Hi, we want a spider walking robot kit for our web shop: eight legs, built by a child of eight or older, for parents who want a present that keeps a kid busy for an afternoon. It should be cheap. Plan on 100,000 a year. It only has to walk straight ahead, but it should look like a spider doing it, with knees that bend, and kids should be able to see how it works. Something to alter after the first build would be nice. So would a proper place to grab it, because they will pick it up by the legs otherwise.

It runs on one AA cell (14.5 x 50.5 mm at most, 1.5 V), changed without tools. We already buy the common 130-size toy motor: 20 mm round with flats 15 mm apart, 2 mm shaft, 0.27 W and 9,000 rpm running light. Use that. Finished, with the legs in any position, it stays within 180 x 110 x 90 mm and under 130 g with the cell. It should cross a metre of table in 25 seconds and lift its feet 8 mm, enough for a pencil. It's for dry indoor use. If it jams under the sofa, nothing may get hot enough to hurt anyone. It has to pass EN 71 and ASTM F963.

Most of our returns are "a piece was missing" or "my kid couldn't get it together", so: no tools, no glue, no push harder than about 50 N, and small bits must not rattle loose in the parcel. It should also survive the post, and a fall off a table once built. The maker is a toy moulder. They can give us only a few large moulds for the pieces the child handles, and moving cores in a tool slow them down. Their assembly line is small, so keep the handwork per kit low.

**Design reasoning**

**What the brief fixes**

The robot will weigh about 110 g, or 1.08 N. A metre in 25 s is 40 mm/s. The hard cases are a jammed leg, with the motor stalled, and a child's thumb at every joint. I take the motor at 0.6 mN·m rated and 2.5 mN·m stalled.

**Eight legs from one shaft**

| Choice | Option | Result |
|---|---|---|
| Leg | straight leg on a crank pin, sliding in a guide | 8 links, but no knee |
| | Jansen linkage | 6 moving links a leg, 48 to build |
| | **Klann linkage** | 4 moving links a leg, 32 to build, with a bending knee |
| Motors | one a side | 17 g more motor makes 127 g; a second gear train breaks 130 g |
| | **one, with a cross shaft** | about 110 g |
| Motor position | across the body | 25 mm body and 9.5 mm shaft make 34.5 mm; the inner crank pins leave 27.6 mm |
| | **lengthwise** | fits, but the drive must turn a corner |
| Reduction | spur gears only | four stages of 2.9 to 1, and still a crown gear for the corner |
| | **worm, then two spur stages** | turns the corner in the first stage |

Each end of the cross shaft carries a module: two equal plates around a 16-tooth pinion and two 20-tooth crank gears. Each crank gear drives one leg on each face, half a turn apart, so four feet stand while four swing.

With a 5 mm crank throw, a crank turn carries the robot 43 mm. A second knee hole in each leg gives 66 mm, and that is the thing to alter after the first build.

**Speed against torque**

At rated torque the motor loses about a quarter of its speed: 1 − 0.6/2.5 = 0.76, or 6,840 rpm. For 40 mm/s the cranks need 56 rpm and the cross shaft 70 rpm, so the reduction may be 98 to 1 at most.

The body rises about 5 mm at every step. That is 5.4 mJ over about 2 rad of shaft, or 2.7 mN·m on average. Dry joints and the steepest part of the lift bring my estimate of the peak to 16 mN·m. With a train efficiency of 0.39, that needs at least 69 to 1.

I choose 18 × 26/12 × 25/14 = 69.6 to 1:

- Rated: 0.6 × 69.6 × 0.39 = 16 mN·m
- Stalled: 2.5 × 69.6 × 0.39 = 68 mN·m
- Shaft speed running light: 9,000/69.6 = 129 rpm

Stalled, the last gear's teeth carry 68/6.25 = 10.9 N. Over 4.1 mm of face at module 0.5 and a form factor of 0.3, that is 18 MPa, which acetal takes: it yields at about 65 MPa. The 2.5 mm hexagon shaft sees 68/(0.188 × 2.5³) = 23 MPa in torsion. All bearings are plain: greased in the gearbox, dry in the legs.

**Joints for a child's hands**

Eight legs have 48 pivots. Screws need a tool, and loose pins everywhere would mean 48 small pieces to lose. So 32 pivots are bayonets: a moulded stud with two lugs passes a keyhole at an angle that walking never reaches. Windows under the lugs let the mould form them without a moving core. Only the crank pins and lower pivots are push pins, 16 in all, each with a finger tab. One spare of each goes in the kit.

Full-round press fits would depend too much on moulding tolerance. Each socket that the child presses together therefore has a clear bore and three V ribs, 0.15 mm tight on the diameter, whose tips yield. I estimate 17 N for a pivot pin, 32 N for a module on its two pegs and 40 N for closing a pair of plates.

**Body and gearbox**

The body is a 2 mm deck with the cell's trough on top and the gearbox below. Four 3 mm pegs carry the modules, and a gusset above each peg stops its module at the right distance. A brace snaps in underneath and ties the modules together there. A hoop over the deck is the place to grab.

The gearbox case is clear, so the gears show. Its two halves clamp the motor at nose and can between V rings 13.3 mm apart, so that it cannot rock and spoil the worm's mesh.

**Pieces and processes**

| Pieces | Count | Material | Process |
|---|---|---|---|
| Leg, rod, upper and lower rocker | 8 each | ABS | moulded |
| Side plate, crank gear | 4 each | ABS | moulded |
| Pinion | 2 | ABS | moulded |
| Crank pin, pivot pin | 9 each | ABS | moulded |
| Body, hoop, clip, brace, switch cover, timing comb | 1 each | ABS | moulded |
| Case and lid | 1 each | clear ABS | moulded |
| Worm wheel, middle gear, output gear | 1 each | acetal | moulded |
| Worm | 1 | PA6 | moulded, with a core along its bore |
| Cross shaft | 1 | 11SMn30, nickel plated | sawn from hexagon bar, ends turned |
| Contacts | 2 | spring steel, nickel plated | coiled |
| Foot sleeve | 8 | silicone | tube, cut |

At 100,000 kits a year the 66 ABS pieces that the child handles come from three family moulds and ship on their frames. That keeps them from getting loose in the parcel; the two contacts and eight foot sleeves, which no frame holds, ship in a closed paper bag. The process asks for draft and near-even walls. Crank gears and pinions hang on the frame by three tooth tips that are cut back 0.5 mm, so no gate stub reaches the mesh.

Bought: motor, AA cell, slide switch, two 2 x 14 mm steel axles and two 2 x 12 mm tapping screws.

**Wiring**

Red leads run from the plus contact to the switch and on to the motor. A black lead returns through a notch in the deck. None crosses a moving joint. I estimate 2 A at stall, so the switch is a 3 A type.

**Building and service**

1. The factory assembles and greases the gearbox with its motor, closes it with two screws and solders the leads to motor and switch.
2. The child fits switch and cover, gearbox, clip and contacts to the body, and twists the leads' ends into the contacts' eyes.
3. The comb holds pinion and crank gears in phase while they are laid in a plate. It comes out, and the second plate goes on.
4. The legs are twisted together and pinned, and the modules pushed onto shaft and pegs. The hexagon does not set the phase between the two sides, so the child matches their cranks by eye.
5. Brace, foot sleeves, cell and hoop follow.

Pins pull out by their tabs. The gearbox stays closed.

**Check against the brief**

| Target | Verdict |
|---|---|
| 180 x 110 x 90 mm | met: about 160 x 96 x 80 mm at the worst leg position, long stride |
| Under 130 g | met: about 110 g |
| Walks straight ahead | to be tested: one shaft turns both sides, but their cranks are matched by eye |
| A metre in 25 s | met by calculation: 56 mm/s at rated torque, short stride; foot slip to be tested |
| 8 mm foot lift | met: about 11 mm in mid-swing with the long stride, 12 mm with the short |
| One AA cell, 130 motor | met: the trough is 55.8 x 15 mm for a cell of 50.5 x 14.5 mm at most, and the case's seat 20.2 mm for the 20 mm motor |
| Cell change without tools | to be tested: the cell must be tipped out under the hoop |
| No tools or glue, 50 N | met for tools and glue; 40 N is the highest estimate, to be tested |
| Visible works, bending knees, something to alter, a place to grab | met |
| Built by a child of eight in an afternoon | not shown: the instructions have to be written, then tried with children |
| Jam | not met: nothing but cell and motor limits the current, and the child must switch it off. The red lead needs a resettable fuse, covered because it stays hot once tripped, that carries the walking current and trips at a stall. One has to be found that stays tripped on little power: 2 A at 1.5 V means 0.75 Ω in cell and motor, through which the fuse gets 1.5²/(4 × 0.75) = 0.75 W at most. Its trip and the heat before and after are to be tested, also with a part-used cell, which may heat the stalled motor without tripping it, and it costs a little speed |
| EN 71, ASTM F963, post, fall | to be tested, the shaft's traces of lead included. The cross shaft is of 11SMn30, with no lead added: the easier-cutting 11SMnPb30 holds at least 0.2%, and US law allows 0.01% in what a child can touch, plated or not |
| Few moulds | met with three; even filling of the mixed frames to be tested |
| Few moving cores | missed in the worm: its bore needs one. The case's two ears sit on the body's pins with slots, open at the ears' outer ends, because upright holes would need a moving core each |
| Nothing loose in the parcel | met for the small pieces: 66 hang on frames, and contacts and sleeves are in a closed bag. The cell and the gearbox with its switch still need a fixed place in the carton |
| Little handwork | met in layout: the factory builds only the drive and fills one small bag; the minutes per kit have yet to be set against what the line can do |
| Cheap | not costed: moulds, pieces, bought parts and handwork must be priced before release |

Three trade-offs remain. The body bobs about 5 mm at each step. The lift's peak uses the whole rated torque, so dirt in the joints will slow the robot, though stall torque is four times higher. And the brace is a light detent that a child can pull off by hand.

The fuse is not yet in the model that follows, and it holds up the release. May the worm keep its one moving core?

design.py (build123d, millimetres) builds the pieces and their assembly, and ends with product, the parts list, where each made piece names the folder of its shop programs. Its other words: bodies: what moves as one, the first standing still; joins: how the copies of a body hold; joints: a tree, each at 0 in the pose drawn; holds_by: the pair that keeps a setting, or hand, or load; stops: copies that meet at the end of a range; loops: pins that close a linkage; couples: gears, screws, belts and cables; cables: drawn only; order: each copy with the way it comes from, and how far; show: about six seconds of the product at work; beside: lies by the product; yearly: how many are made in a year; spec: the ratings, loads, sizes and flows of such a product; drives: what moves each axis; balances: it walks, flies, swims or balances. Part 1 of 2:

FILE: design.py
"""Spider robot kit: eight Klann legs, driven by one motor through a worm gearbox and a cross shaft."""

import cmath
import math

from build123d import *


# Side-view points are complex numbers: ahead of the cross shaft + height above it * 1j.

# Moulding and fits
DRAFT = 0.75
# Press fits: three V ribs, tight by more than the moulding's 0.1 tolerance, stand in a bore that is clear.
# Flattened at 65 MPa, with friction 0.3, the sharp ones hold 6 N for each mm that the pin is in them, the blunt ones 18 N.
# The ribs' tips yield first, so the boss round a pin carries 12 MPa at most.
CRUSH, CRUSH_H, CRUSH_LAND, CRUSH_RAMP = 0.15, 0.25, 0.05, 0.5
SHARP, BLUNT = 40, 120  # the ribs' angle, for the builder's thumb and for the factory's press
SOCKET_RIBS_L = 3.8  # 17 N on a pivot pin, 32 N on a module's two pegs
SLIP, SNUG = 0.1, 0.05  # a moulding in its seat or in a greased bearing, and a bore that runs on a ground pin, on the diameter
PLAY = 0.2  # running fits, on the diameter
END_PLAY = 0.15  # between layers
SEAT_PLAY = 0.1  # a side, where a piece is only located
LEAD_IN = 0.3
LAND = 2.8  # the length of a hole that has no draft
EDGE_R = 0.4
GATE_ROOM, GATE_WELL_D = 0.5, 1.8  # keeps a gate's stub clear of what runs past it

# Linkage
SIDE_MODULE, PINION_TEETH, CRANK_TEETH, SIDE_BACKLASH = 0.9, 16, 20, 0.16
CRANK_X = SIDE_MODULE * (PINION_TEETH + CRANK_TEETH) / 2
THROW = 5
ROD_ELBOW, ROD_KNEE = 17, 37
LOWER_L, UPPER_L = 16.6, 28.3
LOWER_PIVOT, UPPER_PIVOT = 30.3 - 8.7j, 14.1 + 14.8j

# Layers, from the middle of a side module outward
MODULE_Y = 29.2
PLATE_IN, PLATE_OUT = 2.4, 5.2
LINK_T, LEG_T, WEB_T = 2.2, 3, 1.8
LINK_LAYER = PLATE_OUT + END_PLAY
PIVOT_TOP = LINK_LAYER + LINK_T
LEG_LAYER = PIVOT_TOP + END_PLAY

# Bayonet studs and keyholes
KEYHOLE_D, NOTCH_L, NOTCH_W = 3.8, 5.4, 1.7
STUD_D, STUD_FLATS, LUG_T, WINDOW = KEYHOLE_D - PLAY, 2.6, 1.2, (5.3, 1.8)
HIP_KEY, KNEE_KEY, PLATE_KEY = -15, -30, 125  # angles that the walking linkage never reaches

# Leg, from its hip
KNEE, LONG_STRIDE_KNEE, FOOT = 24.6 + 5.3j, 18.8 + 5j, 64 - 4.3j
HIP_R, TOE_R, RING_R, BLADE_T = 4.3, 1.1, 3.4, 2
LEG_BACK, LEG_BELLY = 25 + 9.2j, 31 + 1.8j
TOE_D, TOE_L = 2.9, 5  # a round seat under the sleeve
HIP_SLANT, TOE_SLANT = 21, -25
RIB_MIDDLE, RIB_W, RIB_TOE_W = 30 + 5.3j, 3, 1.4

# Rod and rockers
ROD_W, ROD_NECK_W, ROD_END_R, ROD_EYE_R, ROD_BORE = 7.2, 5.4, 3.6, 4.1, 4.6
UPPER_W, UPPER_END_R = 9.3, 3.6
LOWER_W, LOWER_EYE_R, LOWER_END_R, LOWER_BORE = 5.2, 4.1, 3.4, 5.5

# Push pins
PIN_D = 3
FLANGE_D, FLANGE_T, FLANGE_CONE = 7.6, 1.3, 0.15
NECK_D, NECK_T = 6, 0.8
TAB_W, TAB_L, TAB_T, TAB_R = 7, 6.4, 1.8, 2.4
CRANK_SHANK_L, PIVOT_SHANK_L = 9.8, 4.4

# Side plate
PLATE_BOTTOM, PLATE_DIP = -14, 16.7
PLATE_HORN, PLATE_FLANK, PLATE_CORNER_X = 15 + 19.7j, 28.3 + 5.6j, 35.6
HORN_R, PLATE_CORNER_R = 3, 4.8
CRANK_BORE, PINION_BORE = 16, 5.2
PEG = 7.2 + 12.3j
SOCKET_D, SOCKET_TOP, POST_D, PIVOT_BOSS_D = 5.8, 9, 6.4, 6.8
SPIGOT_L, SPIGOT_RIBS_L, POST_FLOOR = 2.8, 2.4, 2.9  # 10 N on each of a module's four spigots
PLATE_RIM, POCKET_DEPTH, PLATE_RIB_W, PLATE_RIB_ANGLES = 1.6, 0.7, 1.4, (28, 180, 235)
BRACE_SEAT, SEAT_D = 7.5 - 12.2j, 3
SEAT_LIP, SEAT_LIP_LAND = 0.7, 0.25  # on the outer cheek of each notch

# Side gears
SIDE_GEAR_W = 2 * (PLATE_IN - PLAY)
HUB_WALL, CENTRE_HOLE_D, GEAR_WEB = 1.25, 2.6, 1.6
PINION_POCKET_R, PINION_POCKET_W, PINION_POCKET_ARC = 4, 1.6, 40
POINTER_AT, POINTER_R, POINTER_DEPTH = 4.4, 0.9, 0.3  # the pinion's timing marks
CRANK_RIBS_L = 2.2  # each way from the gear's middle: 22 N on a crank pin
GATED_TEETH = {PINION_TEETH: (0, 6, 10), CRANK_TEETH: (0, 8, 12)}  # where each gear hangs on its frame

# Cross shaft
SHAFT_AF, SHAFT_L, SHAFT_CHAMFER = 2.5, 73, 0.5

# Body
DECK_UNDER, DECK_TOP = 10.6, 12.6
STERN_X, STERN_W, STERN_R = -46.5, 26.2, 4
BOW_EDGE = [(0, 13.6), (10, 15.1), (19, 15.6), (28, 14.7), (37, 11.9), (45.5, 6.7), (51, 0)]
BAY_X, BAY_L, BAY_W, BAY_WALL, BAY_END_WALL = -2.7, 55.8, 15, 1.2, 1.5  # takes an IEC R6 (AA) cell, 14.5 x 50.5 at most
BAY_END_TOP, BAY_SIDE_TOP, BAY_RETURN = 25.5, 20.5, 2
LIP_X, LIP_L, LIP_Y, LIP_TOP, LIP_WINDOW_Y = -5.3, 8.8, 6.7, 23.8, 4.6
LIP_FOOT, LIP_NOSE, LIP_LAND = 21.4, 22.8, 0.3
SLOT_MOUTH_W = 6.4
SLOT_THROAT, SLOT_NUB_H = 3.3, 1.3  # two nubs above each contact's 3.5 neck
PEG_END_Y, GUSSET_T = 25.8, 1.4
GUSSET_END_H = 2.8  # above the peg's axis: a square end for the rim of the module's socket
HOOP_Y, HOOP_NOTCH_W = 11, 3
CLIP_X, CLIP_W, CLIP_SLOT_IN, CLIP_SLOT_OUT = 21.6, 10, 8.8, 11.4
EAR_X, EAR_Y, EAR_PIN_D, EAR_PIN_L = 10, 11, 2.4, 2.8
WIRE_NOTCH_X, WIRE_NOTCH_Y, WIRE_NOTCH_D, WIRE_SLIT_W = 32, 9.3, 2.8, 1.4
SWITCH_X, PANEL, PANEL_DEPTH, LEVER_SLOT = -41.2, (8.2, 21.5, 2.5), 0.5, (4, 7.3)
SWITCH_PEG_D, SWITCH_PEG_L = 2, 5

# Hoop
HOOP_D, HOOP_TOP, HOOP_TOP_Y, HOOP_R = 2.8, 42.8, 7.7, 3
HOOP_KNEES, HOOP_KNEE_R = (26, 34), 10
HOOP_COLLAR_D, HOOP_COLLAR_H, HOOP_BARB_D, HOOP_BARB_H = 4, 2.8, 4.4, 2.6
HOOP_TIP_D, HOOP_BARB_FLATS = 2.2, HOOP_NOTCH_W - 3 * SEAT_PLAY

# Gearbox clip
CLIP_T, CLIP_BARB, CLIP_HOOK_H, CLIP_R = 1.5, 0.8, 2.2, 1.8
CLIP_RIB_Z, CLIP_RIB_W = 1, 0.8

# Brace
PRONG_D, PRONG_END_Y, RIDGE_D, RIDGE_W = 2.8, 34.2, 3.8, 0.9
BRACE_SHOULDER_D, BRACE_SHOULDER_Y = 3.6, 20
BRACE_BAR_Y, BRACE_BAR_W, BRACE_T, BRACE_CROSS_X = 22.3, 2.5, 2.3, 6.4
BRACE_WAIST_D, BRACE_WAIST_L = 3, 7

# Timing comb
COMB_L, COMB_BAR_D, COMB_PIN_L, COMB_MIDDLE_D, COMB_TAB = 48, 3.6, 9.5, 2.3, (17.5, 9, 1.5)
COMB_SHOULDER_D, COMB_SHOULDER_L = 3.4, 3.8

# Slide switch, SS12F15 pattern, and its cover
SWITCH_BOX, SWITCH_FLANGE_L, SWITCH_FLANGE_T, SWITCH_HOLE_PITCH = (5.7, 10.6, 5), 19.5, 0.4, 15
LEVER_W, LEVER_H, SWITCH_TRAVEL, SWITCH_TAG, SWITCH_TAG_PITCH = 3, 6, 3, (0.5, 1.2, 2.2), 3
COVER_ROOM = (SWITCH_BOX[0] + 0.4, SWITCH_BOX[1] + 0.25)
COVER_DEPTH, COVER_WALL, COVER_SILL, COVER_EAR_R, COVER_EAR_T = 8.6, 1.1, 1.8, 2.3, SWITCH_PEG_L - SWITCH_FLANGE_T
COVER_RIBS_L = 3.8  # 19 N on each peg

# Gear train: single-start worm on 18 teeth, then 12 to 26 and 14 to 25
MODULE, BACKLASH = 0.5, 0.1
WORM_WHEEL_TEETH, FIRST_PINION_TEETH, MIDDLE_TEETH, SECOND_PINION_TEETH, LAST_TEETH = 18, 12, 26, 14, 25
FIRST_SHIFT, SECOND_SHIFT = 0.3, 0.2
WORM_D, WORM_L, WORM_LEAD = 5, 9.5, math.pi * MODULE
WORM_BACKLASH = 0.14  # off the thread, which runs aslant between the wheel's straight teeth and swells in damp air
MIDDLE_Z, FIRST_Z = 2.1, 4.1
MIDDLE_AXIS = complex(math.sqrt((MODULE * (SECOND_PINION_TEETH + LAST_TEETH) / 2) ** 2 - MIDDLE_Z**2), MIDDLE_Z)
FIRST_AXIS = MIDDLE_AXIS + complex(math.sqrt((MODULE * (FIRST_PINION_TEETH + MIDDLE_TEETH) / 2) ** 2 - (FIRST_Z - MIDDLE_Z) ** 2), FIRST_Z - MIDDLE_Z)
MOTOR_Z = FIRST_Z - (MODULE * WORM_WHEEL_TEETH + WORM_D) / 2
WORM_BORE = 1.95  # pressed on the motor's shaft
AXLE_D, AXLE_L = 2, 14  # ISO 2338 pins, seated in the case without play
# Pushed apart by all their play, the spur stages keep a contact ratio of 1.37, and 1.2 with their holes 0.1 too far apart.
GEAR_BORE = AXLE_D + SNUG
FIRST_GATE_R, MIDDLE_GATE_R = 2.5, 3.2
# Faces of each gear, from the seam of the case toward the strap
FIRST_FACES, MIDDLE_FACES, LAST_FACES = (-1.5, 1.5, 4.7), (-2.8, 2.1, 4.5), (-2.6, 1.5)
JOURNAL_D, JOURNAL_L, THRUST_D, LAST_RECESS_D, LAST_RECESS_DEPTH = 5, {1: 2.6, -1: 3.4}, 6.4, 8.8, 1.3  # of the output gear

# Motor, 130 frame
MOTOR_X, MOTOR_D, MOTOR_FLATS, CAN_L, CAP_L, CAN_WALL = 28.5, 20, 15, 20, 5, 0.6
NOSE_D, NOSE_L, TAIL_D, TAIL_L, MOTOR_SHAFT_D, MOTOR_SHAFT_L = 6, 1.6, 10, 2, 2, 9.5
MOTOR_TAG, MOTOR_TAG_PITCH = (1.6, 1.6, 0.4), 7
CRIMP_W, CRIMP_L, CRIMP_DEPTH = 3, 1.6, 0.8
MAGNET_BORE, MAGNET_L, ARMATURE_D, ARMATURE_L, COMMUTATOR_D = 13.4, 12, 12.6, 9, 4
WORM_GAP = 2.5  # to the motor's face
WORM_X = MOTOR_X - WORM_GAP - WORM_L

# Gearbox case
CASE_W, CASE_REAR, CASE_WALL, CASE_R, SEAM_Y = 16.6, -12, 1.2, 2, 0.5
CASE_DEPTH = {1: CASE_W / 2 + SEAM_Y, -1: CASE_W / 2 - SEAM_Y}  # 1: the half with the strap, -1: the lid
GEAR_ROOM_R = 2  # the inside corners lie within the four posts, which are joined fully to the walls
STRAP_Z = CASE_DEPTH[1] - CASE_WALL
MOTOR_SOCKET_L, STRAP_W, STRAP_HOOK, STRAP_HOOK_L = 14, 10, 1.2, 1.6
NOSE_RING_AT, CAN_RING_AT = -NOSE_L / 2, MOTOR_SOCKET_L - 1.5  # crush rings, from the motor's face
BRIDGE_L, BRIDGE_SPAN, BRIDGE_GAP = 3, 12.8, 1.6  # holds the leads against the motor's flat
EAR_W, EAR_REACH, EAR_T, EAR_R, EAR_SLOT_W = 10, 13.8, 1.6, 3, 2.7
EAR_RIB_PITCH, EAR_RIB_T, EAR_RIB_H = 6.4, 1, 3.6
CASE_SCREWS, CASE_DOWELS = (25.4 + 7.5j, -8.9 - 7.5j), (25.4 - 8.1j, -9.5 + 8.1j)
SCREW_D, SCREW_L, SCREW_HEAD_D, SCREW_HEAD_H = 2, 12, 3.8, 1.66
SCREW_BOSS_D, SCREW_PILOT, SCREW_CLEAR, SCREW_WELL_D, SCREW_WELL_H = 4.2, 1.6, 2.2, 4.1, 1.7
DOWEL_BOSS_D, DOWEL_D, DOWEL_L, AXLE_BOSS_D, SHAFT_BOSS_D, SHAFT_HOLE = 3.6, 1.6, 1.8, 4.2, 7.4, 3.4

# Cell and contacts
CELL_D, CELL_L, CELL_NUB_D, CELL_NUB_L = 14.3, 50.3, 5.1, 1.2
CELL_Z = DECK_TOP + CELL_D / 2
CONTACT_WIRE, CONTACT_NECK_R, CONTACT_PITCH, CONTACT_NECK_TURNS, CONTACT_EYE_R = 0.5, 1.5, 0.8, 2, 1.2
CONTACT_NECK_Z, CONTACT_STEM = CONTACT_WIRE / 2 - CONTACT_NECK_TURNS * CONTACT_PITCH, 0.8
CONTACT_X = BAY_L / 2 + 0.2  # from the trough's middle; jaw and spiral are each drawn 0.1 into the drafted wall
CELL_X = BAY_X - CONTACT_X + CONTACT_WIRE
CONTACT_JAW_R = 2.7  # one wider turn outside the wall, which pinches it against the spiral
SPRING_PRELOAD = 3.5  # the cone is drawn free, this much longer than its room: 2.2 N on this cell, 1.5 N on the shortest (49.2)
SPRING_L = 2 * CONTACT_X - CELL_L - CONTACT_WIRE + SPRING_PRELOAD
SPIRAL_STEP, SPIRAL_DOME, CONE_BASE_STEP, CONE_HALF_TURNS = 0.4, 0.3, 0.7, 6

# Foot sleeves
SLEEVE_D, SLEEVE_BORE, SLEEVE_L = 5, 2.5, 6.5
SLEEVE_OVERHANG = SLEEVE_L - TOE_L

WIRE_D = 1
LEAD_Y, LEAD_Z = 8.9, 4.6  # the long lead lies between case and clip, out of the crank pins' way
BESIDE_Y = 66  # where the comb and the spare pins lie


def xy(point):
    return point.real, point.imag


def polar(length, angle):
    return cmath.rect(length, math.radians(angle))


def heading(point):
    return math.degrees(cmath.phase(point))


def both_ends(point):
    return [(point.real, point.imag), (-point.real, point.imag)]


def taper(height):
    """What a drafted wall loses over this height."""
    return height * math.tan(math.radians(DRAFT))


def boss(diameter, start, end):
    """A drafted round boss along Z, with its root at start."""
    with BuildPart() as part:
        with BuildSketch(Plane.XY.offset(start)):
            Circle(diameter / 2)
        extrude(amount=end - start, taper=DRAFT)
    return part.part


def peg(diameter, start, end):
    """A straight peg along Z, with a lead-in at its end."""
    r, way = diameter / 2, math.copysign(1, end - start)
    return turned([(0, start), (r, start), (r, end - way * LEAD_IN), (r - LEAD_IN, end), (0, end)])


def bore(diameter, mouth, end):
    """The room of a hole along Z: a lead-in at its mouth, draft if it is deep, and a straight land at its end."""
    r, way, slope = diameter / 2, math.copysign(1, end - mouth), max(abs(end - mouth) - LEAD_IN - LAND, 0)
    wide = r + taper(slope)
    throat = [(r, end - way * LAND)] if slope else []
    return turned([(0, mouth), (wide + LEAD_IN, mouth), (wide, mouth + way * LEAD_IN), *throat, (r, end), (0, end)])


def crush_ribs(diameter, nose, end, angle=SHARP):
    """Three V ribs along Z, with a ramp at their nose, that a pin of this diameter flattens as it goes in."""
    tip, slope, ramp = (diameter - CRUSH) / 2, math.tan(math.radians(angle / 2)), math.copysign(CRUSH_RAMP, end - nose)
    half_w = CRUSH_LAND / 2 + CRUSH_H * slope
    with BuildPart() as ribs:
        with BuildSketch(Plane.XY.offset(nose)):
            with PolarLocations(tip, 3, start_angle=90):
                Polygon((-CRUSH_LAND / 2 / slope, 0), (CRUSH_H, -half_w), (CRUSH_H, half_w), align=None)
            Circle(tip, mode=Mode.SUBTRACT)
        extrude(amount=end - nose)
        add(turned([(0, nose), (tip + 0.9 * CRUSH_H, nose), (tip - 0.9 * CRUSH_H, nose + 2 * ramp), (0, nose + 2 * ramp)]), mode=Mode.SUBTRACT)
    return ribs.part


def socket(diameter, mouth, end, ribs_l=SOCKET_RIBS_L):
    """The room of a hole along Z that guides a pin of this diameter, and grips it between ribs that run to its end."""
    with BuildPart() as room:
        add(bore(diameter + SLIP, mouth, end))
        add(crush_ribs(diameter, end - math.copysign(ribs_l, end - mouth), end), mode=Mode.SUBTRACT)
    return room.part


def hub(diameter, start, end):
    """A drafted journal along Z, with a lead-in at its end."""
    way, r = math.copysign(1, end - start), diameter / 2 - taper(abs(end - start) - LEAD_IN)
    return turned([(0, start), (diameter / 2, start), (r, end - way * LEAD_IN), (r - LEAD_IN, end), (0, end)])


def turned(profile):
    """A profile of (radius, z) revolved about Z."""
    with BuildPart() as part:
        with BuildSketch(Plane.XZ):
            with BuildLine():
                Polyline(*profile, close=True)
            make_face()
        revolve(axis=Axis.Z)
    return part.part


def flat_edges(part):
    """The edges of the top and the bottom face."""
    levels = part.edges().group_by(Axis.Z)
    return levels[0] + levels[-1]


def gear_outline(module, teeth, backlash, shift=0, inset=0):
    """Involute teeth of 20 degrees, the first on +X; inset is what draft takes off all round."""
    pitch_r, alpha = module * teeth / 2, math.radians(20)
    base_r, tip_r, root_r = pitch_r * math.cos(alpha), pitch_r + module * (1 + shift) - inset, pitch_r - module * (1.25 - shift) - inset

    def half_angle(r):
        roll = math.acos(min(base_r / r, 1))
        thickness = module * (math.pi / 2 + 2 * shift * math.tan(alpha)) - backlash / 2 - 2.2 * inset
        return thickness / (2 * pitch_r) + math.tan(alpha) - alpha - math.tan(roll) + roll

    start_r = max(base_r, root_r - 0.05)
    flank = [cmath.rect(r, half_angle(r)) for r in (start_r + (tip_r - start_r) * f for f in (0, 0.15, 0.4, 0.7, 1))]
    foot = cmath.rect(root_r - module / 2, half_angle(start_r))
    with BuildSketch() as tooth:
        with BuildLine():
            Spline(*[xy(p) for p in flank])
            ThreePointArc(xy(flank[-1]), (tip_r, 0), xy(flank[-1].conjugate()))
            Spline(*[xy(p.conjugate()) for p in flank])
            Polyline(xy(flank[0].conjugate()), xy(foot.conjugate()), xy(foot), xy(flank[0]))
        make_face()
    with BuildSketch() as outline:
        Circle(root_r)
        with PolarLocations(0, teeth):
            add(tooth.sketch)
    return outline.sketch


def keyhole():
    with BuildSketch() as sketch:
        Circle(KEYHOLE_D / 2)
        SlotOverall(NOTCH_L, NOTCH_W)
    return sketch.sketch


def lug_windows(foot, thickness):
    """Two openings at a stud's foot, through which the mould forms the underside of its lugs."""
    with BuildPart() as windows:
        with BuildSketch():
            SlotOverall(*WINDOW)
            Rectangle(STUD_FLATS - 2 * LEAD_IN, KEYHOLE_D, mode=Mode.SUBTRACT)
        extrude(amount=foot + thickness + 2 * END_PLAY, taper=DRAFT)
    return windows.part


def stud(foot, thickness):
    """A bayonet stud on z = foot for a link of this thickness, with its lugs along X."""
    under_lugs = foot + thickness + 2 * END_PLAY
    with BuildPart() as part:
        add(hub(STUD_D, foot, under_lugs + LUG_T))
        with BuildSketch(Plane.XY.offset(foot)):
            Rectangle(STUD_FLATS, 2 * KEYHOLE_D)
        extrude(amount=under_lugs + LUG_T - foot, taper=DRAFT, mode=Mode.INTERSECT)
        with BuildSketch(Plane.XY.offset(under_lugs)):
            SlotOverall(NOTCH_L - 2 * PLAY, NOTCH_W - PLAY)
        extrude(amount=LUG_T)
    return part.part


def make_leg():
    """Curved blade with a rib on both faces; the two knee holes give a short and a long stride."""
    hip_side, toe_side = polar(1, HIP_SLANT + 90), polar(1, TOE_SLANT + 90)
    with BuildPart() as leg:
        with BuildSketch():
            with BuildLine():
                ThreePointArc(xy(HIP_R * hip_side), xy(LEG_BACK), xy(FOOT + TOE_R * toe_side))
                ThreePointArc(xy(FOOT + TOE_R * toe_side), xy(FOOT + polar(TOE_R, TOE_SLANT)), xy(FOOT - TOE_R * toe_side))
                ThreePointArc(xy(FOOT - TOE_R * toe_side), xy(LEG_BELLY), xy(-HIP_R * hip_side))
                ThreePointArc(xy(-HIP_R * hip_side), xy(-polar(HIP_R, HIP_SLANT)), xy(HIP_R * hip_side))
            make_face()
        extrude(amount=BLADE_T / 2, both=True)
        fillet(flat_edges(leg), LEAD_IN)
        with BuildSketch():
            with BuildLine():
                for way in (1, -1):
                    ThreePointArc(xy(way * RIB_W / 2 * hip_side), xy(RIB_MIDDLE + way * RIB_W * 0.45j), xy(FOOT + way * RIB_TOE_W / 2 * toe_side))
                Line(xy(RIB_W / 2 * hip_side), xy(-RIB_W / 2 * hip_side))
                ThreePointArc(xy(FOOT + RIB_TOE_W / 2 * toe_side), xy(FOOT + polar(RIB_TOE_W / 2, TOE_SLANT)), xy(FOOT - RIB_TOE_W / 2 * toe_side))
            make_face()
            with Locations((0, 0), xy(KNEE), xy(LONG_STRIDE_KNEE)):
                Circle(RING_R)
        extrude(amount=LEG_T / 2, both=True)
        with Locations(Plane((*xy(FOOT), 0), (0, 0, 1), (*xy(polar(1, TOE_SLANT)), 0))):
            add(peg(2 * SLEEVE_D, -TOE_L, 2 * TOE_R), mode=Mode.SUBTRACT)
            add(turned([(0, -TOE_L), (TOE_D / 2, -TOE_L), (TOE_D / 2, -TOE_R), (TOE_R, TOE_R / 2), (TOE_R / 2, TOE_R), (0, TOE_R)]))
        with BuildSketch():
            add(keyhole(), rotation=HIP_KEY)
            with Locations(xy(KNEE), xy(LONG_STRIDE_KNEE)):
                add(keyhole(), rotation=KNEE_KEY)
        extrude(amount=LEG_T, both=True, mode=Mode.SUBTRACT)
    return leg.part


def oval(length, width, end_r):
    """A link's outline: round ends at 0 and at length, and flanks that swell to this width."""
    corner = polar(end_r, 90 + 2 * math.degrees(math.atan((width / 2 - end_r) / (length / 2))))
    with BuildSketch() as outline:
        with BuildLine():
            for way in (1, -1):
                ThreePointArc((corner.real, way * corner.imag), (length / 2, way * width / 2), (length - corner.real, way * corner.imag))
            ThreePointArc(xy(corner), (-end_r, 0), xy(corner.conjugate()))
            ThreePointArc(xy(length - corner), (length + end_r, 0), xy(length - corner.conjugate()))
        make_face()
    return outline.sketch


def make_rod():
    """From the crank pin's eye to the studs for the lower rocker and the leg."""
    studs = [(ROD_ELBOW, 0), (ROD_KNEE, 0)]
    with BuildPart() as rod:
        with BuildSketch():
            add(oval(ROD_KNEE, ROD_W, ROD_NECK_W / 2))
        extrude(amount=WEB_T)
        fillet(rod.edges().group_by(Axis.Z)[-1], EDGE_R)
        with BuildSketch():
            Circle(ROD_EYE_R)
            with Locations(studs[0]):
                Circle(ROD_W / 2 - 0.2)
            with Locations(studs[1]):
                Circle(ROD_END_R)
        extrude(amount=LINK_T)
        add(bore(ROD_BORE, LINK_T, 0), mode=Mode.SUBTRACT)
        with Locations(*studs):
            add(stud(LINK_T, LEG_T))
            add(lug_windows(LINK_T, LEG_T), mode=Mode.SUBTRACT)
    return rod.part


def make_upper_rocker():
    """Oval link: keyhole for the plate's stud, and a stud for the hip."""
    with BuildPart() as rocker:
        with BuildSketch():
            add(oval(UPPER_L, UPPER_W, UPPER_END_R))
        extrude(amount=LINK_T)
        fillet(flat_edges(rocker), EDGE_R)
        extrude(keyhole(), amount=LINK_T, mode=Mode.SUBTRACT)
        with Locations((UPPER_L, 0)):
            add(stud(LINK_T, LEG_T))
            add(lug_windows(LINK_T, LEG_T), mode=Mode.SUBTRACT)
    return rocker.part


def make_lower_rocker():
    """Two eyes: a plain one for the pivot pin, a keyhole for the rod's elbow stud."""
    with BuildPart() as rocker:
        with BuildSketch():
            Circle(LOWER_EYE_R)
            with Locations((LOWER_L, 0)):
                Circle(LOWER_END_R)
        extrude(amount=LEG_T / 2, both=True)
        fillet(flat_edges(rocker), LEAD_IN)
        with Locations((LOWER_L / 2, 0)):
            Box(LOWER_L, LOWER_W, WEB_T)
        with BuildSketch():
            Circle(LOWER_BORE / 2)
            with Locations((LOWER_L, 0)):
                add(keyhole())
        extrude(amount=LEG_T, both=True, mode=Mode.SUBTRACT)
    return rocker.part


def push_pin(eye, thickness, shank_l):
    """Pin with a finger tab. Its shoulder stops on z = 0, and a link of this thickness turns on its journal."""
    r, journal_r, flange = PIN_D / 2, (eye - PLAY) / 2, thickness + 2 * END_PLAY
    with BuildPart() as pin:
        add(turned([(0, -shank_l), (r - LEAD_IN, -shank_l), (r, LEAD_IN - shank_l), (r, 0), (journal_r, 0), (journal_r, flange),
                    (FLANGE_D / 2, flange + FLANGE_CONE), (FLANGE_D / 2, flange + FLANGE_T - FLANGE_CONE), (NECK_D / 2, flange + FLANGE_T),
                    (TAB_T / 3, flange + FLANGE_T + NECK_T), (0, flange + FLANGE_T + NECK_T)]))
        with BuildSketch(Plane.XZ) as tab:
            with Locations((0, flange + FLANGE_T / 2)):
                Rectangle(TAB_W, TAB_L + FLANGE_T / 2, align=(Align.CENTER, Align.MIN))
            fillet(tab.vertices().group_by(Axis.Y)[-1], TAB_R)
        extrude(amount=TAB_T / 2, both=True)
    return pin.part


def make_crank_pin():
    return push_pin(ROD_BORE, LINK_T, CRANK_SHANK_L)


def make_pivot_pin():
    # The journal is on the pin and not on the plate's boss, so that the leg set swings in without bending
    return push_pin(LOWER_BORE, LEG_T, PIVOT_SHANK_L)


def plate_outline():
    with BuildSketch() as outline:
        with BuildLine():
            for end in (1, -1):
                ThreePointArc((end * PLATE_HORN.real, PLATE_HORN.imag), (end * PLATE_FLANK.real, PLATE_FLANK.imag), (end * PLATE_CORNER_X, PLATE_BOTTOM))
            ThreePointArc(both_ends(PLATE_HORN)[0], (0, PLATE_DIP), both_ends(PLATE_HORN)[1])
            Line((-PLATE_CORNER_X, PLATE_BOTTOM), (PLATE_CORNER_X, PLATE_BOTTOM))
        make_face()
        fillet(outline.vertices().group_by(Axis.Y)[-1], HORN_R)
        fillet(outline.vertices().group_by(Axis.Y)[0], PLATE_CORNER_R)
    return outline.sketch


def plate_pockets():
    """What is left between the rim, the rings round the holes and the ribs."""
    with BuildSketch() as pockets:
        add(plate_outline())
        offset(amount=-PLATE_RIM)
        Circle(PINION_BORE / 2 + PLATE_RIM, mode=Mode.SUBTRACT)
        for centre, r in ((CRANK_X + 0j, CRANK_BORE / 2), (PEG, POST_D / 2), (UPPER_PIVOT, UPPER_END_R), (LOWER_PIVOT, PIVOT_BOSS_D / 2), (BRACE_SEAT, SEAT_D / 2)):
            with Locations(*both_ends(centre)):
                Circle(r + PLATE_RIM, mode=Mode.SUBTRACT)
        for angle in PLATE_RIB_ANGLES:
            for end, way in ((1, angle), (-1, 180 - angle)):
                with Locations(Location((end * CRANK_X, 0), way)):
                    Rectangle(CRANK_X, PLATE_RIB_W, align=(Align.MIN, Align.CENTER), mode=Mode.SUBTRACT)
    return [face for face in pockets.faces() if face.area > 8]


def plate_studs():
    return [Location((end * UPPER_PIVOT.real, UPPER_PIVOT.imag), end * PLATE_KEY) for end in (1, -1)]


def plate_sockets():
    """In the outer face, for the body's pegs and the pivot pins."""
    return [Pos(*at) * socket(PIN_D, top, POST_FLOOR) for centre, top in ((PEG, SOCKET_TOP), (LOWER_PIVOT, PIVOT_TOP)) for at in both_ends(centre)]


def brace_notch():
    """A round seat over a lip. The inner cheek is an arc about the lip, so the throat is as wide as the seat, and a prong has room to spring aside."""
    r = SEAT_D / 2
    lip = polar(r, -math.degrees(math.acos(1 - SEAT_LIP / r)))
    cheek, land, flare = lip - SEAT_D, -SEAT_LIP_LAND * 1j, 1 - 1j
    with BuildSketch() as notch:
        with BuildLine():
            ThreePointArc(xy(lip), (r, 0), xy(-lip))
            RadiusArc(xy(-lip), xy(cheek), -SEAT_D)
            Polyline(*map(xy, (cheek, cheek + land, cheek + land - flare.conjugate(), lip + land + flare, lip + land, lip)))
        make_face()
    return notch.sketch


def make_side_plate():
    """Two equal plates close on each other at z = 0: two of the four posts end in spigots, two are bored through."""
    (peg_spigot, peg_socket), (pivot_socket, pivot_spigot) = both_ends(PEG), both_ends(LOWER_PIVOT)
    with BuildPart() as plate:
        with BuildSketch(Plane.XY.offset(PLATE_IN)):
            add(plate_outline())
        extrude(amount=PLATE_OUT - PLATE_IN)
        fillet(flat_edges(plate), EDGE_R)
        for level in (PLATE_IN, PLATE_OUT - POCKET_DEPTH):
            with BuildSketch(Plane.XY.offset(level)):
                add(plate_pockets())
            extrude(amount=POCKET_DEPTH, mode=Mode.SUBTRACT)
        with Locations(*both_ends(CRANK_X + 0j)):
            add(bore(CRANK_BORE, PLATE_IN, PLATE_OUT), mode=Mode.SUBTRACT)
        add(bore(PINION_BORE, PLATE_IN, PLATE_OUT), mode=Mode.SUBTRACT)
        with BuildSketch():
            with Locations(xy(BRACE_SEAT)):
                add(brace_notch())
            mirror(about=Plane.YZ)
        extrude(amount=PLATE_OUT, mode=Mode.SUBTRACT)
        with Locations(*plate_studs()):
            add(stud(PLATE_OUT, LINK_T))
            add(lug_windows(PLATE_OUT, LINK_T), mode=Mode.SUBTRACT)
        with Locations(peg_spigot, peg_socket):
            add(boss(SOCKET_D, PLATE_OUT, SOCKET_TOP))
        with Locations(pivot_spigot, pivot_socket):
            add(boss(PIVOT_BOSS_D, PLATE_OUT, PIVOT_TOP))
        with Locations(peg_spigot, peg_socket, pivot_spigot, pivot_socket):
            add(boss(POST_D, PLATE_IN, 0))
        with Locations(peg_spigot, pivot_spigot):
            add(peg(PIN_D, 0, -SPIGOT_L))
        add(plate_sockets(), mode=Mode.SUBTRACT)
        with Locations(peg_socket, pivot_socket):
            add(socket(PIN_D, 0, POST_FLOOR, SPIGOT_RIBS_L), mode=Mode.SUBTRACT)
    return plate.part


def gate_radius(teeth):
    return SIDE_MODULE * (teeth / 2 + 1) - GATE_ROOM


def side_teeth(teeth):
    """A side gear's toothed disc, drafted from its middle to both faces. Three tips are cut back over half their width, for the gates' stubs."""
    with BuildPart() as disc:
        for level in (-SIDE_GEAR_W / 2, 0, SIDE_GEAR_W / 2):
            with BuildSketch(Plane.XY.offset(level)):
                add(gear_outline(SIDE_MODULE, teeth, SIDE_BACKLASH, inset=taper(abs(level))))
        loft(ruled=True)
        with Locations(*[Rot(0, 0, 360 * tooth / teeth) * Pos(gate_radius(teeth), 0) for tooth in GATED_TEETH[teeth]]):
            Box(2 * GATE_ROOM, 2 * SIDE_MODULE, SIDE_GEAR_W, align=(Align.MIN, Align.CENTER, Align.MIN), mode=Mode.SUBTRACT)
    return disc.part


def make_crank_gear():
    """Its hubs run in the plates' windows; each of the two through holes takes a crank pin, from opposite faces."""
    hub_d, core_depth = CRANK_BORE - 2 * PLAY, PLATE_OUT - GEAR_WEB / 2
    with BuildPart() as gear:
        add(side_teeth(CRANK_TEETH), rotation=(0, 0, 180 / CRANK_TEETH))
        for way in (1, -1):
            add(hub(hub_d, way * SIDE_GEAR_W / 2, way * PLATE_OUT))
            with PolarLocations(THROW, 2):
                add(socket(PIN_D, way * PLATE_OUT, 0, CRANK_RIBS_L), mode=Mode.SUBTRACT)
            with BuildSketch(Plane.XY.offset(way * PLATE_OUT)):
                Circle(hub_d / 2 - HUB_WALL)
                with PolarLocations(THROW, 4):
                    Circle(PIN_D / 2 + HUB_WALL, mode=Mode.SUBTRACT)
                Circle(CENTRE_HOLE_D / 2 + HUB_WALL, mode=Mode.SUBTRACT)
                with PolarLocations(THROW, 2, start_angle=90):
                    Circle(PIN_D / 2)
                Circle(CENTRE_HOLE_D / 2)
            extrude(amount=-way * core_depth, taper=DRAFT, mode=Mode.SUBTRACT)
    return gear.part


def hexagon(across_flats):
    with BuildSketch() as sketch:
        RegularPolygon(across_flats / 2, 6, major_radius=False)
    return sketch.sketch


def make_pinion():
    """Slips on the hexagon; its two marks point at the crank gears' pin holes when the module is in phase."""
    with BuildPart() as pinion:
        add(side_teeth(PINION_TEETH))
        for way in (1, -1):
            add(hub(PINION_BORE - PLAY, way * SIDE_GEAR_W / 2, way * PLATE_OUT))
            with BuildSketch(Plane.XY.offset(way * SIDE_GEAR_W / 2)):
                for start in range(45, 360, 90):
                    with BuildLine(mode=Mode.PRIVATE):
                        arc = CenterArc((0, 0), PINION_POCKET_R, start - PINION_POCKET_ARC / 2, PINION_POCKET_ARC)
                    SlotArc(arc, PINION_POCKET_W)
            extrude(amount=-way * (SIDE_GEAR_W - GEAR_WEB) / 2, mode=Mode.SUBTRACT)
            with BuildSketch(Plane.XY.offset(way * SIDE_GEAR_W / 2)):
                with PolarLocations(POINTER_AT, 2):
                    RegularPolygon(POINTER_R, 3)
            extrude(amount=-way * POINTER_DEPTH, mode=Mode.SUBTRACT)
            add(bore(SHAFT_AF + LEAD_IN, way * PLATE_OUT, way * (PLATE_OUT - 1.5 * LEAD_IN)), mode=Mode.SUBTRACT)
            extrude(hexagon(SHAFT_AF + SLIP), amount=way * PLATE_OUT, taper=-DRAFT, mode=Mode.SUBTRACT)
    return pinion.part


def make_cross_shaft():
    corner_r, half = SHAFT_AF / math.sqrt(3), SHAFT_L / 2
    with BuildPart() as shaft:
        extrude(hexagon(SHAFT_AF), amount=half, both=True)
        end_r = corner_r - SHAFT_CHAMFER
        add(turned([(0, -half), (end_r, -half), (end_r + 1, 1 - half), (end_r + 1, half - 1), (end_r, half), (0, half)]), mode=Mode.INTERSECT)
    return shaft.part


def lip_window(side):
    """The room under a lip that holds the cell down; the mould reaches it through the deck."""
    wall = BAY_W / 2
    with BuildPart() as room:
        with BuildSketch(Plane.YZ.offset(LIP_X)):
            with BuildLine():
                Polyline(*[(side * y, z) for y, z in ((LIP_WINDOW_Y, DECK_UNDER), (wall + 0.3, DECK_UNDER), (wall + 0.15, LIP_FOOT), (LIP_Y, LIP_NOSE), (LIP_WINDOW_Y + 0.7, LIP_NOSE))], close=True)
            make_face()
        extrude(amount=LIP_L, both=True)
        with BuildSketch(Plane.XY.offset(DECK_UNDER)):
            with Locations((LIP_X, 0)):
                Rectangle(LIP_L + 2 * taper(LIP_TOP - DECK_UNDER), 2 * BAY_W)
        extrude(amount=LIP_TOP - DECK_UNDER, taper=DRAFT, mode=Mode.INTERSECT)
    return room.part


def switch_panel():
    with BuildSketch(Plane.XY.offset(DECK_TOP)) as panel:
        with Locations((SWITCH_X, 0)):
            RectangleRounded(*PANEL)
    return panel.sketch


def make_body():
    """Boat-shaped deck with the cell's trough, four pegs for the side modules, and the seats of gearbox, hoop and switch."""
    wall, slot_r = BAY_W / 2, CONTACT_NECK_R + CONTACT_WIRE / 2 + SEAT_PLAY
    with BuildPart() as body:
        with BuildSketch(Plane.XY.offset(DECK_UNDER)) as deck:
            with BuildLine() as edge:
                Polyline((STERN_X, 0), (STERN_X, STERN_W / 2), (0, STERN_W / 2), BOW_EDGE[0])
                Spline(*BOW_EDGE, tangents=((1, 0.18), (0, -1)), tangent_scalars=(1, 0.9))
                mirror(about=Plane.XZ)
            make_face()
            fillet([v for v in deck.vertices().group_by(Axis.X)[0] if abs(v.Y) > 1], STERN_R)
        extrude(amount=DECK_TOP - DECK_UNDER)

        # Trough
        with BuildSketch(Plane.XY.offset(DECK_TOP)):
            with Locations((BAY_X, 0)):
                RectangleRounded(BAY_L + 2 * BAY_END_WALL, BAY_W + 2 * BAY_WALL, 1.2)
        extrude(amount=BAY_END_TOP - DECK_TOP, taper=DRAFT)
        with BuildSketch(Plane.XY.offset(DECK_TOP)):
            with Locations((BAY_X, 0)):
                Rectangle(BAY_L, BAY_W)
        extrude(amount=BAY_END_TOP - DECK_TOP, taper=-DRAFT, mode=Mode.SUBTRACT)
        rear, front = BAY_X - BAY_L / 2 + BAY_RETURN, BAY_X + BAY_L / 2 - BAY_RETURN
        with BuildSketch(Plane.XZ):
            Polygon((rear - 1, BAY_END_TOP), (rear + 1, BAY_SIDE_TOP), (LIP_X - LIP_L / 2 - 1.5, BAY_SIDE_TOP), (LIP_X - LIP_L / 2 - 0.5, LIP_TOP),
                    (LIP_X + LIP_L / 2 + 0.5, LIP_TOP), (LIP_X + LIP_L / 2 + 1.5, BAY_SIDE_TOP), (front - 1, BAY_SIDE_TOP), (front + 1, BAY_END_TOP), align=None)
        extrude(amount=BAY_W, both=True, mode=Mode.SUBTRACT)
        for side in (1, -1):
            with BuildSketch(Plane.YZ.offset(LIP_X)):
                with BuildLine():
                    Polyline(*[(side * y, z) for y, z in ((wall + 0.3, LIP_FOOT), (wall + 0.15, LIP_FOOT), (LIP_Y, LIP_NOSE), (LIP_Y, LIP_NOSE + LIP_LAND), (wall + 0.3, LIP_TOP))], close=True)
                make_face()
            extrude(amount=LIP_L / 2 - 0.1, both=True)
            add(lip_window(side), mode=Mode.SUBTRACT)
        with BuildSketch(Plane.YZ.offset(BAY_X)):
            with Locations((0, CELL_Z)):
                Circle(slot_r)
            mouth = [(SLOT_THROAT / 2, CELL_Z), (SLOT_THROAT / 2, CELL_Z + SLOT_NUB_H), (SLOT_MOUTH_W / 2, BAY_END_TOP)]
            Polygon(*mouth, *[(-y, z) for y, z in mouth[::-1]], align=None)
        extrude(amount=BAY_L, both=True, mode=Mode.SUBTRACT)

        # Pegs, each under a gusset whose end stops the module
        root_y, stop = wall + BAY_WALL / 2, MODULE_Y - SOCKET_TOP
        for x, z in both_ends(PEG):
            for side in (1, -1):
                with Locations(Plane((x, 0, z), z_dir=(0, side, 0))):
                    add(peg(PIN_D, root_y, PEG_END_Y))
                for level, reach in ((z + 1, stop), (z + GUSSET_END_H, stop), (BAY_SIDE_TOP - 0.5, wall + BAY_WALL + 0.3)):
                    with BuildSketch(Plane.XY.offset(level)):
                        with Locations((x, side * (reach + root_y) / 2)):
                            Rectangle(GUSSET_T - 2 * taper(level - z), reach - root_y)
                loft(ruled=True)

        # Openings in the deck
        with BuildSketch(Plane.XY.offset(DECK_UNDER)):
            for side in (1, -1):
                with Locations((0, side * (HOOP_Y + 4))):
                    SlotCenterToCenter(8, HOOP_NOTCH_W, rotation=90)
                with Locations((CLIP_X, side * (CLIP_SLOT_IN + CLIP_SLOT_OUT) / 2)):
                    Rectangle(CLIP_W + PLAY, CLIP_SLOT_OUT - CLIP_SLOT_IN)
            with Locations((WIRE_NOTCH_X, WIRE_NOTCH_Y)):
                Circle(WIRE_NOTCH_D / 2)
                Rectangle(WIRE_SLIT_W, 8, align=(Align.CENTER, Align.MIN))
            with Locations((SWITCH_X, 0)):
                Rectangle(*LEVER_SLOT)
        extrude(amount=DECK_TOP - DECK_UNDER, mode=Mode.SUBTRACT)
        extrude(switch_panel(), amount=-PANEL_DEPTH, mode=Mode.SUBTRACT)

        # Pins for the gearbox's ears and for the switch
        with Locations((EAR_X, EAR_Y), (EAR_X, -EAR_Y)):
            add(peg(EAR_PIN_D, DECK_UNDER, DECK_UNDER - EAR_PIN_L))
        with Locations((SWITCH_X, SWITCH_HOLE_PITCH / 2), (SWITCH_X, -SWITCH_HOLE_PITCH / 2)):
            add(peg(SWITCH_PEG_D, DECK_UNDER, DECK_UNDER - SWITCH_PEG_L))
    return body.part


def make_hoop():
    """Carrying hoop. Each barb has flats that pass its notch; pushed down, its cone spreads the leg 1.1 along the notch, and it springs back under the deck."""
    r, collar_r, under, top = HOOP_D / 2, HOOP_COLLAR_D / 2, DECK_UNDER - SEAT_PLAY, DECK_TOP + HOOP_COLLAR_H
    half = [(HOOP_Y, top), (HOOP_Y, HOOP_KNEES[0]), (HOOP_TOP_Y, HOOP_KNEES[1]), (HOOP_TOP_Y, HOOP_TOP)]
    with BuildPart() as barb:
        add(turned([(0, under - HOOP_BARB_H), (HOOP_TIP_D / 2, under - HOOP_BARB_H), (HOOP_BARB_D / 2, under - 0.6), (HOOP_BARB_D / 2, under),
                    (r, under), (r, DECK_TOP), (0, DECK_TOP)]))
        Box(HOOP_BARB_FLATS, 2 * HOOP_BARB_D, 2 * HOOP_TOP, mode=Mode.INTERSECT)
    with BuildPart() as hoop:
        with BuildLine(Plane.YZ) as path:
            FilletPolyline(*half, *[(-y, z) for y, z in half[::-1]], radius=[HOOP_KNEE_R, HOOP_KNEE_R, HOOP_R, HOOP_R, HOOP_KNEE_R, HOOP_KNEE_R])
        with BuildSketch(Plane.XY.offset(top)):
            with Locations((0, HOOP_Y)):
                Circle(r)
        sweep(path=path.line)
        with Locations((0, HOOP_Y), (0, -HOOP_Y)):
            add(turned([(0, DECK_TOP), (collar_r, DECK_TOP), (collar_r, top - 1), (r, top), (0, top)]))
            add(barb.part)
    return hoop.part


def make_gearbox_clip():
    """Strap under the gearbox, hooked over the deck. A rib half way up each leg bears on the case, so that it takes 4 N to free a hook."""
    inner, floor, outer = CASE_W / 2 + SEAT_PLAY, -DECK_UNDER - PLAY, CLIP_SLOT_OUT - 0.02
    face = inner + (outer - CLIP_T - inner) * (CLIP_RIB_Z - floor) / (DECK_UNDER - floor)
    rib = [(face, CLIP_RIB_Z - CLIP_RIB_W), (CASE_W / 2, CLIP_RIB_Z - CLIP_RIB_W / 2), (CASE_W / 2, CLIP_RIB_Z + CLIP_RIB_W / 2), (face, CLIP_RIB_Z + 1.5 * CLIP_RIB_W)]
    half = [(inner, floor), *rib, (outer - CLIP_T, DECK_UNDER), (outer - CLIP_T, DECK_TOP + CLIP_HOOK_H), (outer - 0.4, DECK_TOP + CLIP_HOOK_H),
            (outer + CLIP_BARB, DECK_TOP + 0.5), (outer + CLIP_BARB, DECK_TOP), (outer, DECK_TOP), (outer, DECK_UNDER), (inner + CLIP_T, floor - CLIP_T)]
    with BuildPart() as clip:
        with BuildSketch(Plane.YZ) as strap:
            with BuildLine():
                Polyline(*half, *[(-y, z) for y, z in half[::-1]], close=True)
            make_face()
            fillet(strap.vertices().group_by(Axis.Y)[0], CLIP_R)
        extrude(amount=CLIP_W / 2, taper=DRAFT)
        mirror(about=Plane.YZ)
    return clip.part


def make_brace():
    """X under the gearbox, with a ridge inside each plate. A flat lets each prong pass the inner plate's lip; its tip springs 0.6 inward past the outer one's."""
    r, ridge_r, shoulder_r, inner_face = PRONG_D / 2, RIDGE_D / 2, BRACE_SHOULDER_D / 2, MODULE_Y - PLATE_OUT - SEAT_PLAY
    prong = [(0, BRACE_SHOULDER_Y), (shoulder_r - LEAD_IN, BRACE_SHOULDER_Y), (shoulder_r, BRACE_SHOULDER_Y + LEAD_IN), (shoulder_r, inner_face), (r, inner_face)]
    for start in (MODULE_Y - PLATE_IN + SEAT_PLAY, MODULE_Y + PLATE_IN - SEAT_PLAY - RIDGE_W):
        prong += [(r, start), (ridge_r, start), (ridge_r, start + RIDGE_W), (r, start + RIDGE_W)]
    prong += [(r, PRONG_END_Y - LEAD_IN), (r - LEAD_IN, PRONG_END_Y), (0, PRONG_END_Y)]
    diagonal, flat_l = complex(BRACE_CROSS_X, BRACE_BAR_Y), PLATE_OUT - PLATE_IN + 2 * SEAT_PLAY
    with BuildPart() as brace:
        with BuildSketch():
            for way in (diagonal, diagonal.conjugate()):
                Rectangle(2 * abs(way), BRACE_BAR_W, rotation=heading(way))
            with Locations((0, BRACE_BAR_Y), (0, -BRACE_BAR_Y)):
                Rectangle(2 * BRACE_SEAT.real + 1, BRACE_BAR_W)
        extrude(amount=BRACE_T / 2, both=True)
        chamfer(flat_edges(brace), EDGE_R)
        with Locations(*[Plane((x, 0, 0), z_dir=(0, side, 0)) for x, _ in both_ends(BRACE_SEAT) for side in (1, -1)]):
            add(turned(prong))
        with Locations(Plane.XZ, -Plane.XZ):
            add(peg(BRACE_WAIST_D, 0, BRACE_WAIST_L / 2))
        with BuildSketch():
            with GridLocations(2 * (BRACE_SEAT.real + SEAT_D / 2 - SEAT_LIP - SEAT_PLAY + r), 2 * inner_face + flat_l, 2, 2):
                Rectangle(PRONG_D, flat_l)
        extrude(amount=r, both=True, mode=Mode.SUBTRACT)
    return brace.part


def make_timing_comb():
    """Holds both crank gears in phase, with the pinion between them, while they are laid in a plate."""
    with BuildPart() as comb:
        with Locations(Plane.YZ, -Plane.YZ):
            add(peg(COMB_BAR_D, 0, COMB_L / 2))
        with Locations(*[Plane((end * CRANK_X + way * THROW, 0, 0), z_dir=(0, -1, 0)) for end in (1, -1) for way in (1, -1)]):
            add(peg(PIN_D - CRUSH - PLAY, 0, COMB_PIN_L))
            add(peg(COMB_SHOULDER_D, 0, COMB_SHOULDER_L))
        with Locations(Plane.XZ):
            add(peg(COMB_MIDDLE_D, 0, COMB_PIN_L))
        with BuildSketch() as tab:
            Rectangle(*COMB_TAB[:2], align=(Align.CENTER, Align.MIN))
            fillet(tab.vertices().group_by(Axis.Y)[-1], 1.5)
        extrude(amount=COMB_TAB[2] / 2, both=True)
    return comb.part


def cover_room():
    """The switch's room in its cover; toward the bow, the leads leave over a sill."""
    with BuildPart() as room:
        with BuildSketch():
            Rectangle(*COVER_ROOM)
        extrude(amount=-COVER_DEPTH, taper=DRAFT)
        with BuildSketch():
            with Locations((COVER_ROOM[0] / 2, 0)):
                Rectangle(COVER_ROOM[0], COVER_ROOM[1] - 2 * COVER_WALL)
        extrude(amount=COVER_SILL - COVER_DEPTH, taper=DRAFT)
    return room.part


def make_switch_cover():
    """Pressed on the two pegs, its ears clamp the switch's flange against the deck."""
    with BuildPart() as cover:
        with BuildSketch():
            RectangleRounded(*(size + 2 * COVER_WALL for size in COVER_ROOM), 2 * EDGE_R)
        extrude(amount=-COVER_DEPTH - COVER_WALL, taper=DRAFT)
        with BuildSketch():
            SlotCenterToCenter(SWITCH_HOLE_PITCH, 2 * COVER_EAR_R, rotation=90)
        extrude(amount=-COVER_EAR_T)
        add(cover_room(), mode=Mode.SUBTRACT)
        with GridLocations(0, SWITCH_HOLE_PITCH, 1, 2):
            add(socket(SWITCH_PEG_D, 0, -COVER_EAR_T, COVER_RIBS_L), mode=Mode.SUBTRACT)
    return cover.part


def make_foot_sleeve():
    with BuildPart() as sleeve:
        with BuildSketch():
            Circle(SLEEVE_D / 2)
            Circle(SLEEVE_BORE / 2, mode=Mode.SUBTRACT)
        extrude(amount=SLEEVE_L)
    return sleeve.part


# The gearbox's pieces are drawn in side view: X ahead, Y up, Z from the seam toward the strap.
MOTOR_FACE = Plane((MOTOR_X, MOTOR_Z, 0), (0, 0, 1), (1, 0, 0))

def drafted(x0, x1, y0, y1, depth, radius=0):
    """A drafted block that stands on the seam."""
    with BuildPart() as block:
        with BuildSketch() as base:
            with Locations((x0, y0)):
                Rectangle(x1 - x0, y1 - y0, align=Align.MIN)
            if radius:
                fillet(base.vertices(), radius)
        extrude(amount=depth, taper=DRAFT)
    return block.part


def gear_room(way):
    return drafted(CASE_REAR + CASE_WALL, MOTOR_X - CASE_WALL - 0.3, CASE_WALL - DECK_UNDER, DECK_UNDER - CASE_WALL, way * (CASE_DEPTH[way] - CASE_WALL), GEAR_ROOM_R)


def motor_room(diameter, ring_at, length):
    """A round seat about the motor's axis, with a V ring that the case's screws draw tight on this diameter."""
    r, tip = diameter / 2 + SEAT_PLAY, (diameter - CRUSH) / 2
    return MOTOR_FACE * turned([(0, -length), (r, -length), (r, ring_at - (r - tip)), (tip, ring_at), (r, ring_at + (r - tip)), (r, length), (0, length)])


def nose_seat():
    return motor_room(NOSE_D, NOSE_RING_AT, NOSE_L + 0.5)


def motor_seat(way):
    """The room of the 130 motor's can, 20 across with 15 mm flats, in one half of the case."""
    with BuildPart() as seat:
        add(motor_room(MOTOR_D, CAN_RING_AT, 2 * CAN_L))
        add(drafted(MOTOR_X - taper(CASE_W / 2), MOTOR_X + CAN_L + 2 * CAP_L, -CASE_W, CASE_W, way * (STRAP_Z if way > 0 else CASE_DEPTH[way])), mode=Mode.INTERSECT)
    return seat.part


def case_half(way):
    """What both halves share: shell, motor socket, bearing bosses, corner posts and an ear."""
    depth, floor = CASE_DEPTH[way], way * (CASE_DEPTH[way] - CASE_WALL)
    axle_end = way * (AXLE_L / 2 + 0.1) + SEAM_Y
    with BuildPart() as case:
        with Locations(MOTOR_FACE):
            Cylinder(MOTOR_D / 2 + CASE_WALL, 2 * CAN_L)
        add(drafted(MOTOR_X - CASE_WALL - 0.2, MOTOR_X + MOTOR_SOCKET_L, -CASE_W, CASE_W, way * depth), mode=Mode.INTERSECT)
        add(drafted(CASE_REAR, MOTOR_X - 0.15, -DECK_UNDER, DECK_UNDER, way * depth, CASE_R))
        add(gear_room(way), mode=Mode.SUBTRACT)
        add(motor_seat(way), mode=Mode.SUBTRACT)
        add(nose_seat(), mode=Mode.SUBTRACT)
        for axis, faces in ((FIRST_AXIS, FIRST_FACES), (MIDDLE_AXIS, MIDDLE_FACES)):
            face = faces[-1 if way > 0 else 0] + way * END_PLAY
            with Locations(xy(axis)):
                add(boss(AXLE_BOSS_D, floor, face))
                add(bore(AXLE_D, face, axle_end), mode=Mode.SUBTRACT)
        face = floor - way * JOURNAL_L[way]
        add(boss(SHAFT_BOSS_D, floor, face))
        add(bore(JOURNAL_D + SLIP, face, floor), mode=Mode.SUBTRACT)
        add(bore(SHAFT_HOLE, floor, way * depth), mode=Mode.SUBTRACT)
        for places, diameter in ((CASE_SCREWS, SCREW_BOSS_D), (CASE_DOWELS, DOWEL_BOSS_D)):
            with Locations(*map(xy, places)):
                add(boss(diameter, floor, 0))
        # Ear for the pin under the deck; its slot opens outward, the way the mould does
        root, reach = way * (depth - 0.5), way * EAR_REACH + SEAM_Y
        top = DECK_UNDER - taper(depth)
        with BuildPart(mode=Mode.PRIVATE) as ear:
            with BuildSketch(Plane.XZ.offset(-DECK_UNDER)) as plan:
                Polygon(*[(EAR_X + x, z) for x, z in ((-EAR_W / 2, root), (EAR_W / 2, root), (EAR_W / 2 - 1, reach), (1 - EAR_W / 2, reach))[::way]], align=None)
                fillet(plan.vertices().group_by(Axis.Y)[-1 if way > 0 else 0], EAR_R)
                with Locations((EAR_X, way * EAR_Y + SEAM_Y)):
                    Circle(EAR_SLOT_W / 2, mode=Mode.SUBTRACT)
                    Rectangle(EAR_SLOT_W, EAR_W, align=(Align.CENTER, Align.MIN if way > 0 else Align.MAX), mode=Mode.SUBTRACT)
            extrude(amount=2 * EAR_T)
            add(drafted(CASE_REAR, MOTOR_X, top - EAR_T - 0.2, DECK_UNDER, reach), mode=Mode.INTERSECT)
        add(ear.part)
        for x in (EAR_X - EAR_RIB_PITCH / 2, EAR_X + EAR_RIB_PITCH / 2):
            with BuildSketch(Plane.YZ.offset(x)):
                with BuildLine():
                    Polyline((top - EAR_T / 2, root), (top - EAR_T - EAR_RIB_H, root), (top - EAR_T / 2, root + way * EAR_RIB_H), close=True)
                make_face()
            extrude(amount=EAR_RIB_T / 2, both=True)
    return case.part


def make_gear_case():
    """The half that takes the gears, with the strap that hooks behind the motor."""
    depth, inside, rear = CASE_DEPTH[1], STRAP_Z, MOTOR_X + CAN_L + CAP_L + 2 * SEAT_PLAY
    with BuildPart() as case:
        add(case_half(1))
        with BuildSketch(Plane.XZ.offset(-MOTOR_Z)):
            Polygon((MOTOR_X + 1, inside), (rear, inside), (rear, inside - STRAP_HOOK), (rear + 0.6, inside - STRAP_HOOK), (rear + STRAP_HOOK_L, inside),
                    (rear + STRAP_HOOK_L, depth), (MOTOR_X + 1, depth), align=None)
        extrude(amount=STRAP_W / 2, both=True)
        with Locations(*map(xy, CASE_SCREWS)):
            add(bore(SCREW_PILOT, 0, depth - CASE_WALL), mode=Mode.SUBTRACT)
        with Locations(*map(xy, CASE_DOWELS)):
            add(bore(DOWEL_D + SLIP, 0, DOWEL_L + 0.5), mode=Mode.SUBTRACT)
    return case.part


def lead_way():
    """The room under the lid's bridge."""
    mouth = MOTOR_X + MOTOR_SOCKET_L
    return drafted(mouth - BRIDGE_L - 1, mouth + 1, MOTOR_Z - BRIDGE_SPAN / 2, MOTOR_Z + BRIDGE_SPAN / 2, -MOTOR_FLATS / 2 - BRIDGE_GAP)


def make_gear_case_lid():
    """A bridge over the leads ties the two lips of its motor socket together."""
    depth, mouth, half_w = CASE_DEPTH[-1], MOTOR_X + MOTOR_SOCKET_L, BRIDGE_SPAN / 2 + CASE_WALL
    with BuildPart() as lid:
        add(drafted(mouth - BRIDGE_L, mouth, MOTOR_Z - half_w, MOTOR_Z + half_w, -MOTOR_FLATS / 2 - BRIDGE_GAP - CASE_WALL))
        add([motor_seat(-1), lead_way()], mode=Mode.SUBTRACT)
        add(case_half(-1))
        with Locations(*map(xy, CASE_SCREWS)):
            add(boss(SCREW_WELL_D + 1.6, CASE_WALL - depth, SCREW_WELL_H + CASE_WALL - depth))
            add(boss(SCREW_WELL_D, -depth, SCREW_WELL_H - depth), mode=Mode.SUBTRACT)
            add(boss(SCREW_CLEAR + 2 * taper(depth), 0, -depth), mode=Mode.SUBTRACT)
        with Locations(*map(xy, CASE_DOWELS)):
            add(peg(DOWEL_D, 0, DOWEL_L))
    return lid.part


def gate_well(radius, face):
    """A dimple in a gear's face, in which the gate tears off."""
    return Pos(radius, 0) * peg(GATE_WELL_D, face, face - math.copysign(GATE_ROOM, face))


def compound_gear(faces, first, second, well):
    with BuildPart() as gear:
        for start, end, outline in zip(faces, faces[1:], (first, second)):
            with BuildSketch(Plane.XY.offset(start)):
                add(outline)
            extrude(amount=end - start)
        add(bore(GEAR_BORE, faces[0], faces[1]), mode=Mode.SUBTRACT)
        add(bore(GEAR_BORE, faces[2], faces[1]), mode=Mode.SUBTRACT)
        add(well, mode=Mode.SUBTRACT)
    return gear.part


def make_worm_wheel():
    wheel, pinion = gear_outline(MODULE, WORM_WHEEL_TEETH, BACKLASH), gear_outline(MODULE, FIRST_PINION_TEETH, BACKLASH, FIRST_SHIFT)
    return compound_gear(FIRST_FACES, wheel, pinion, gate_well(FIRST_GATE_R, FIRST_FACES[0]))


def make_middle_gear():
    pinion, wheel = gear_outline(MODULE, SECOND_PINION_TEETH, BACKLASH, SECOND_SHIFT), gear_outline(MODULE, MIDDLE_TEETH, BACKLASH, -FIRST_SHIFT)
    return compound_gear(MIDDLE_FACES, pinion, wheel, gate_well(MIDDLE_GATE_R, MIDDLE_FACES[2]))
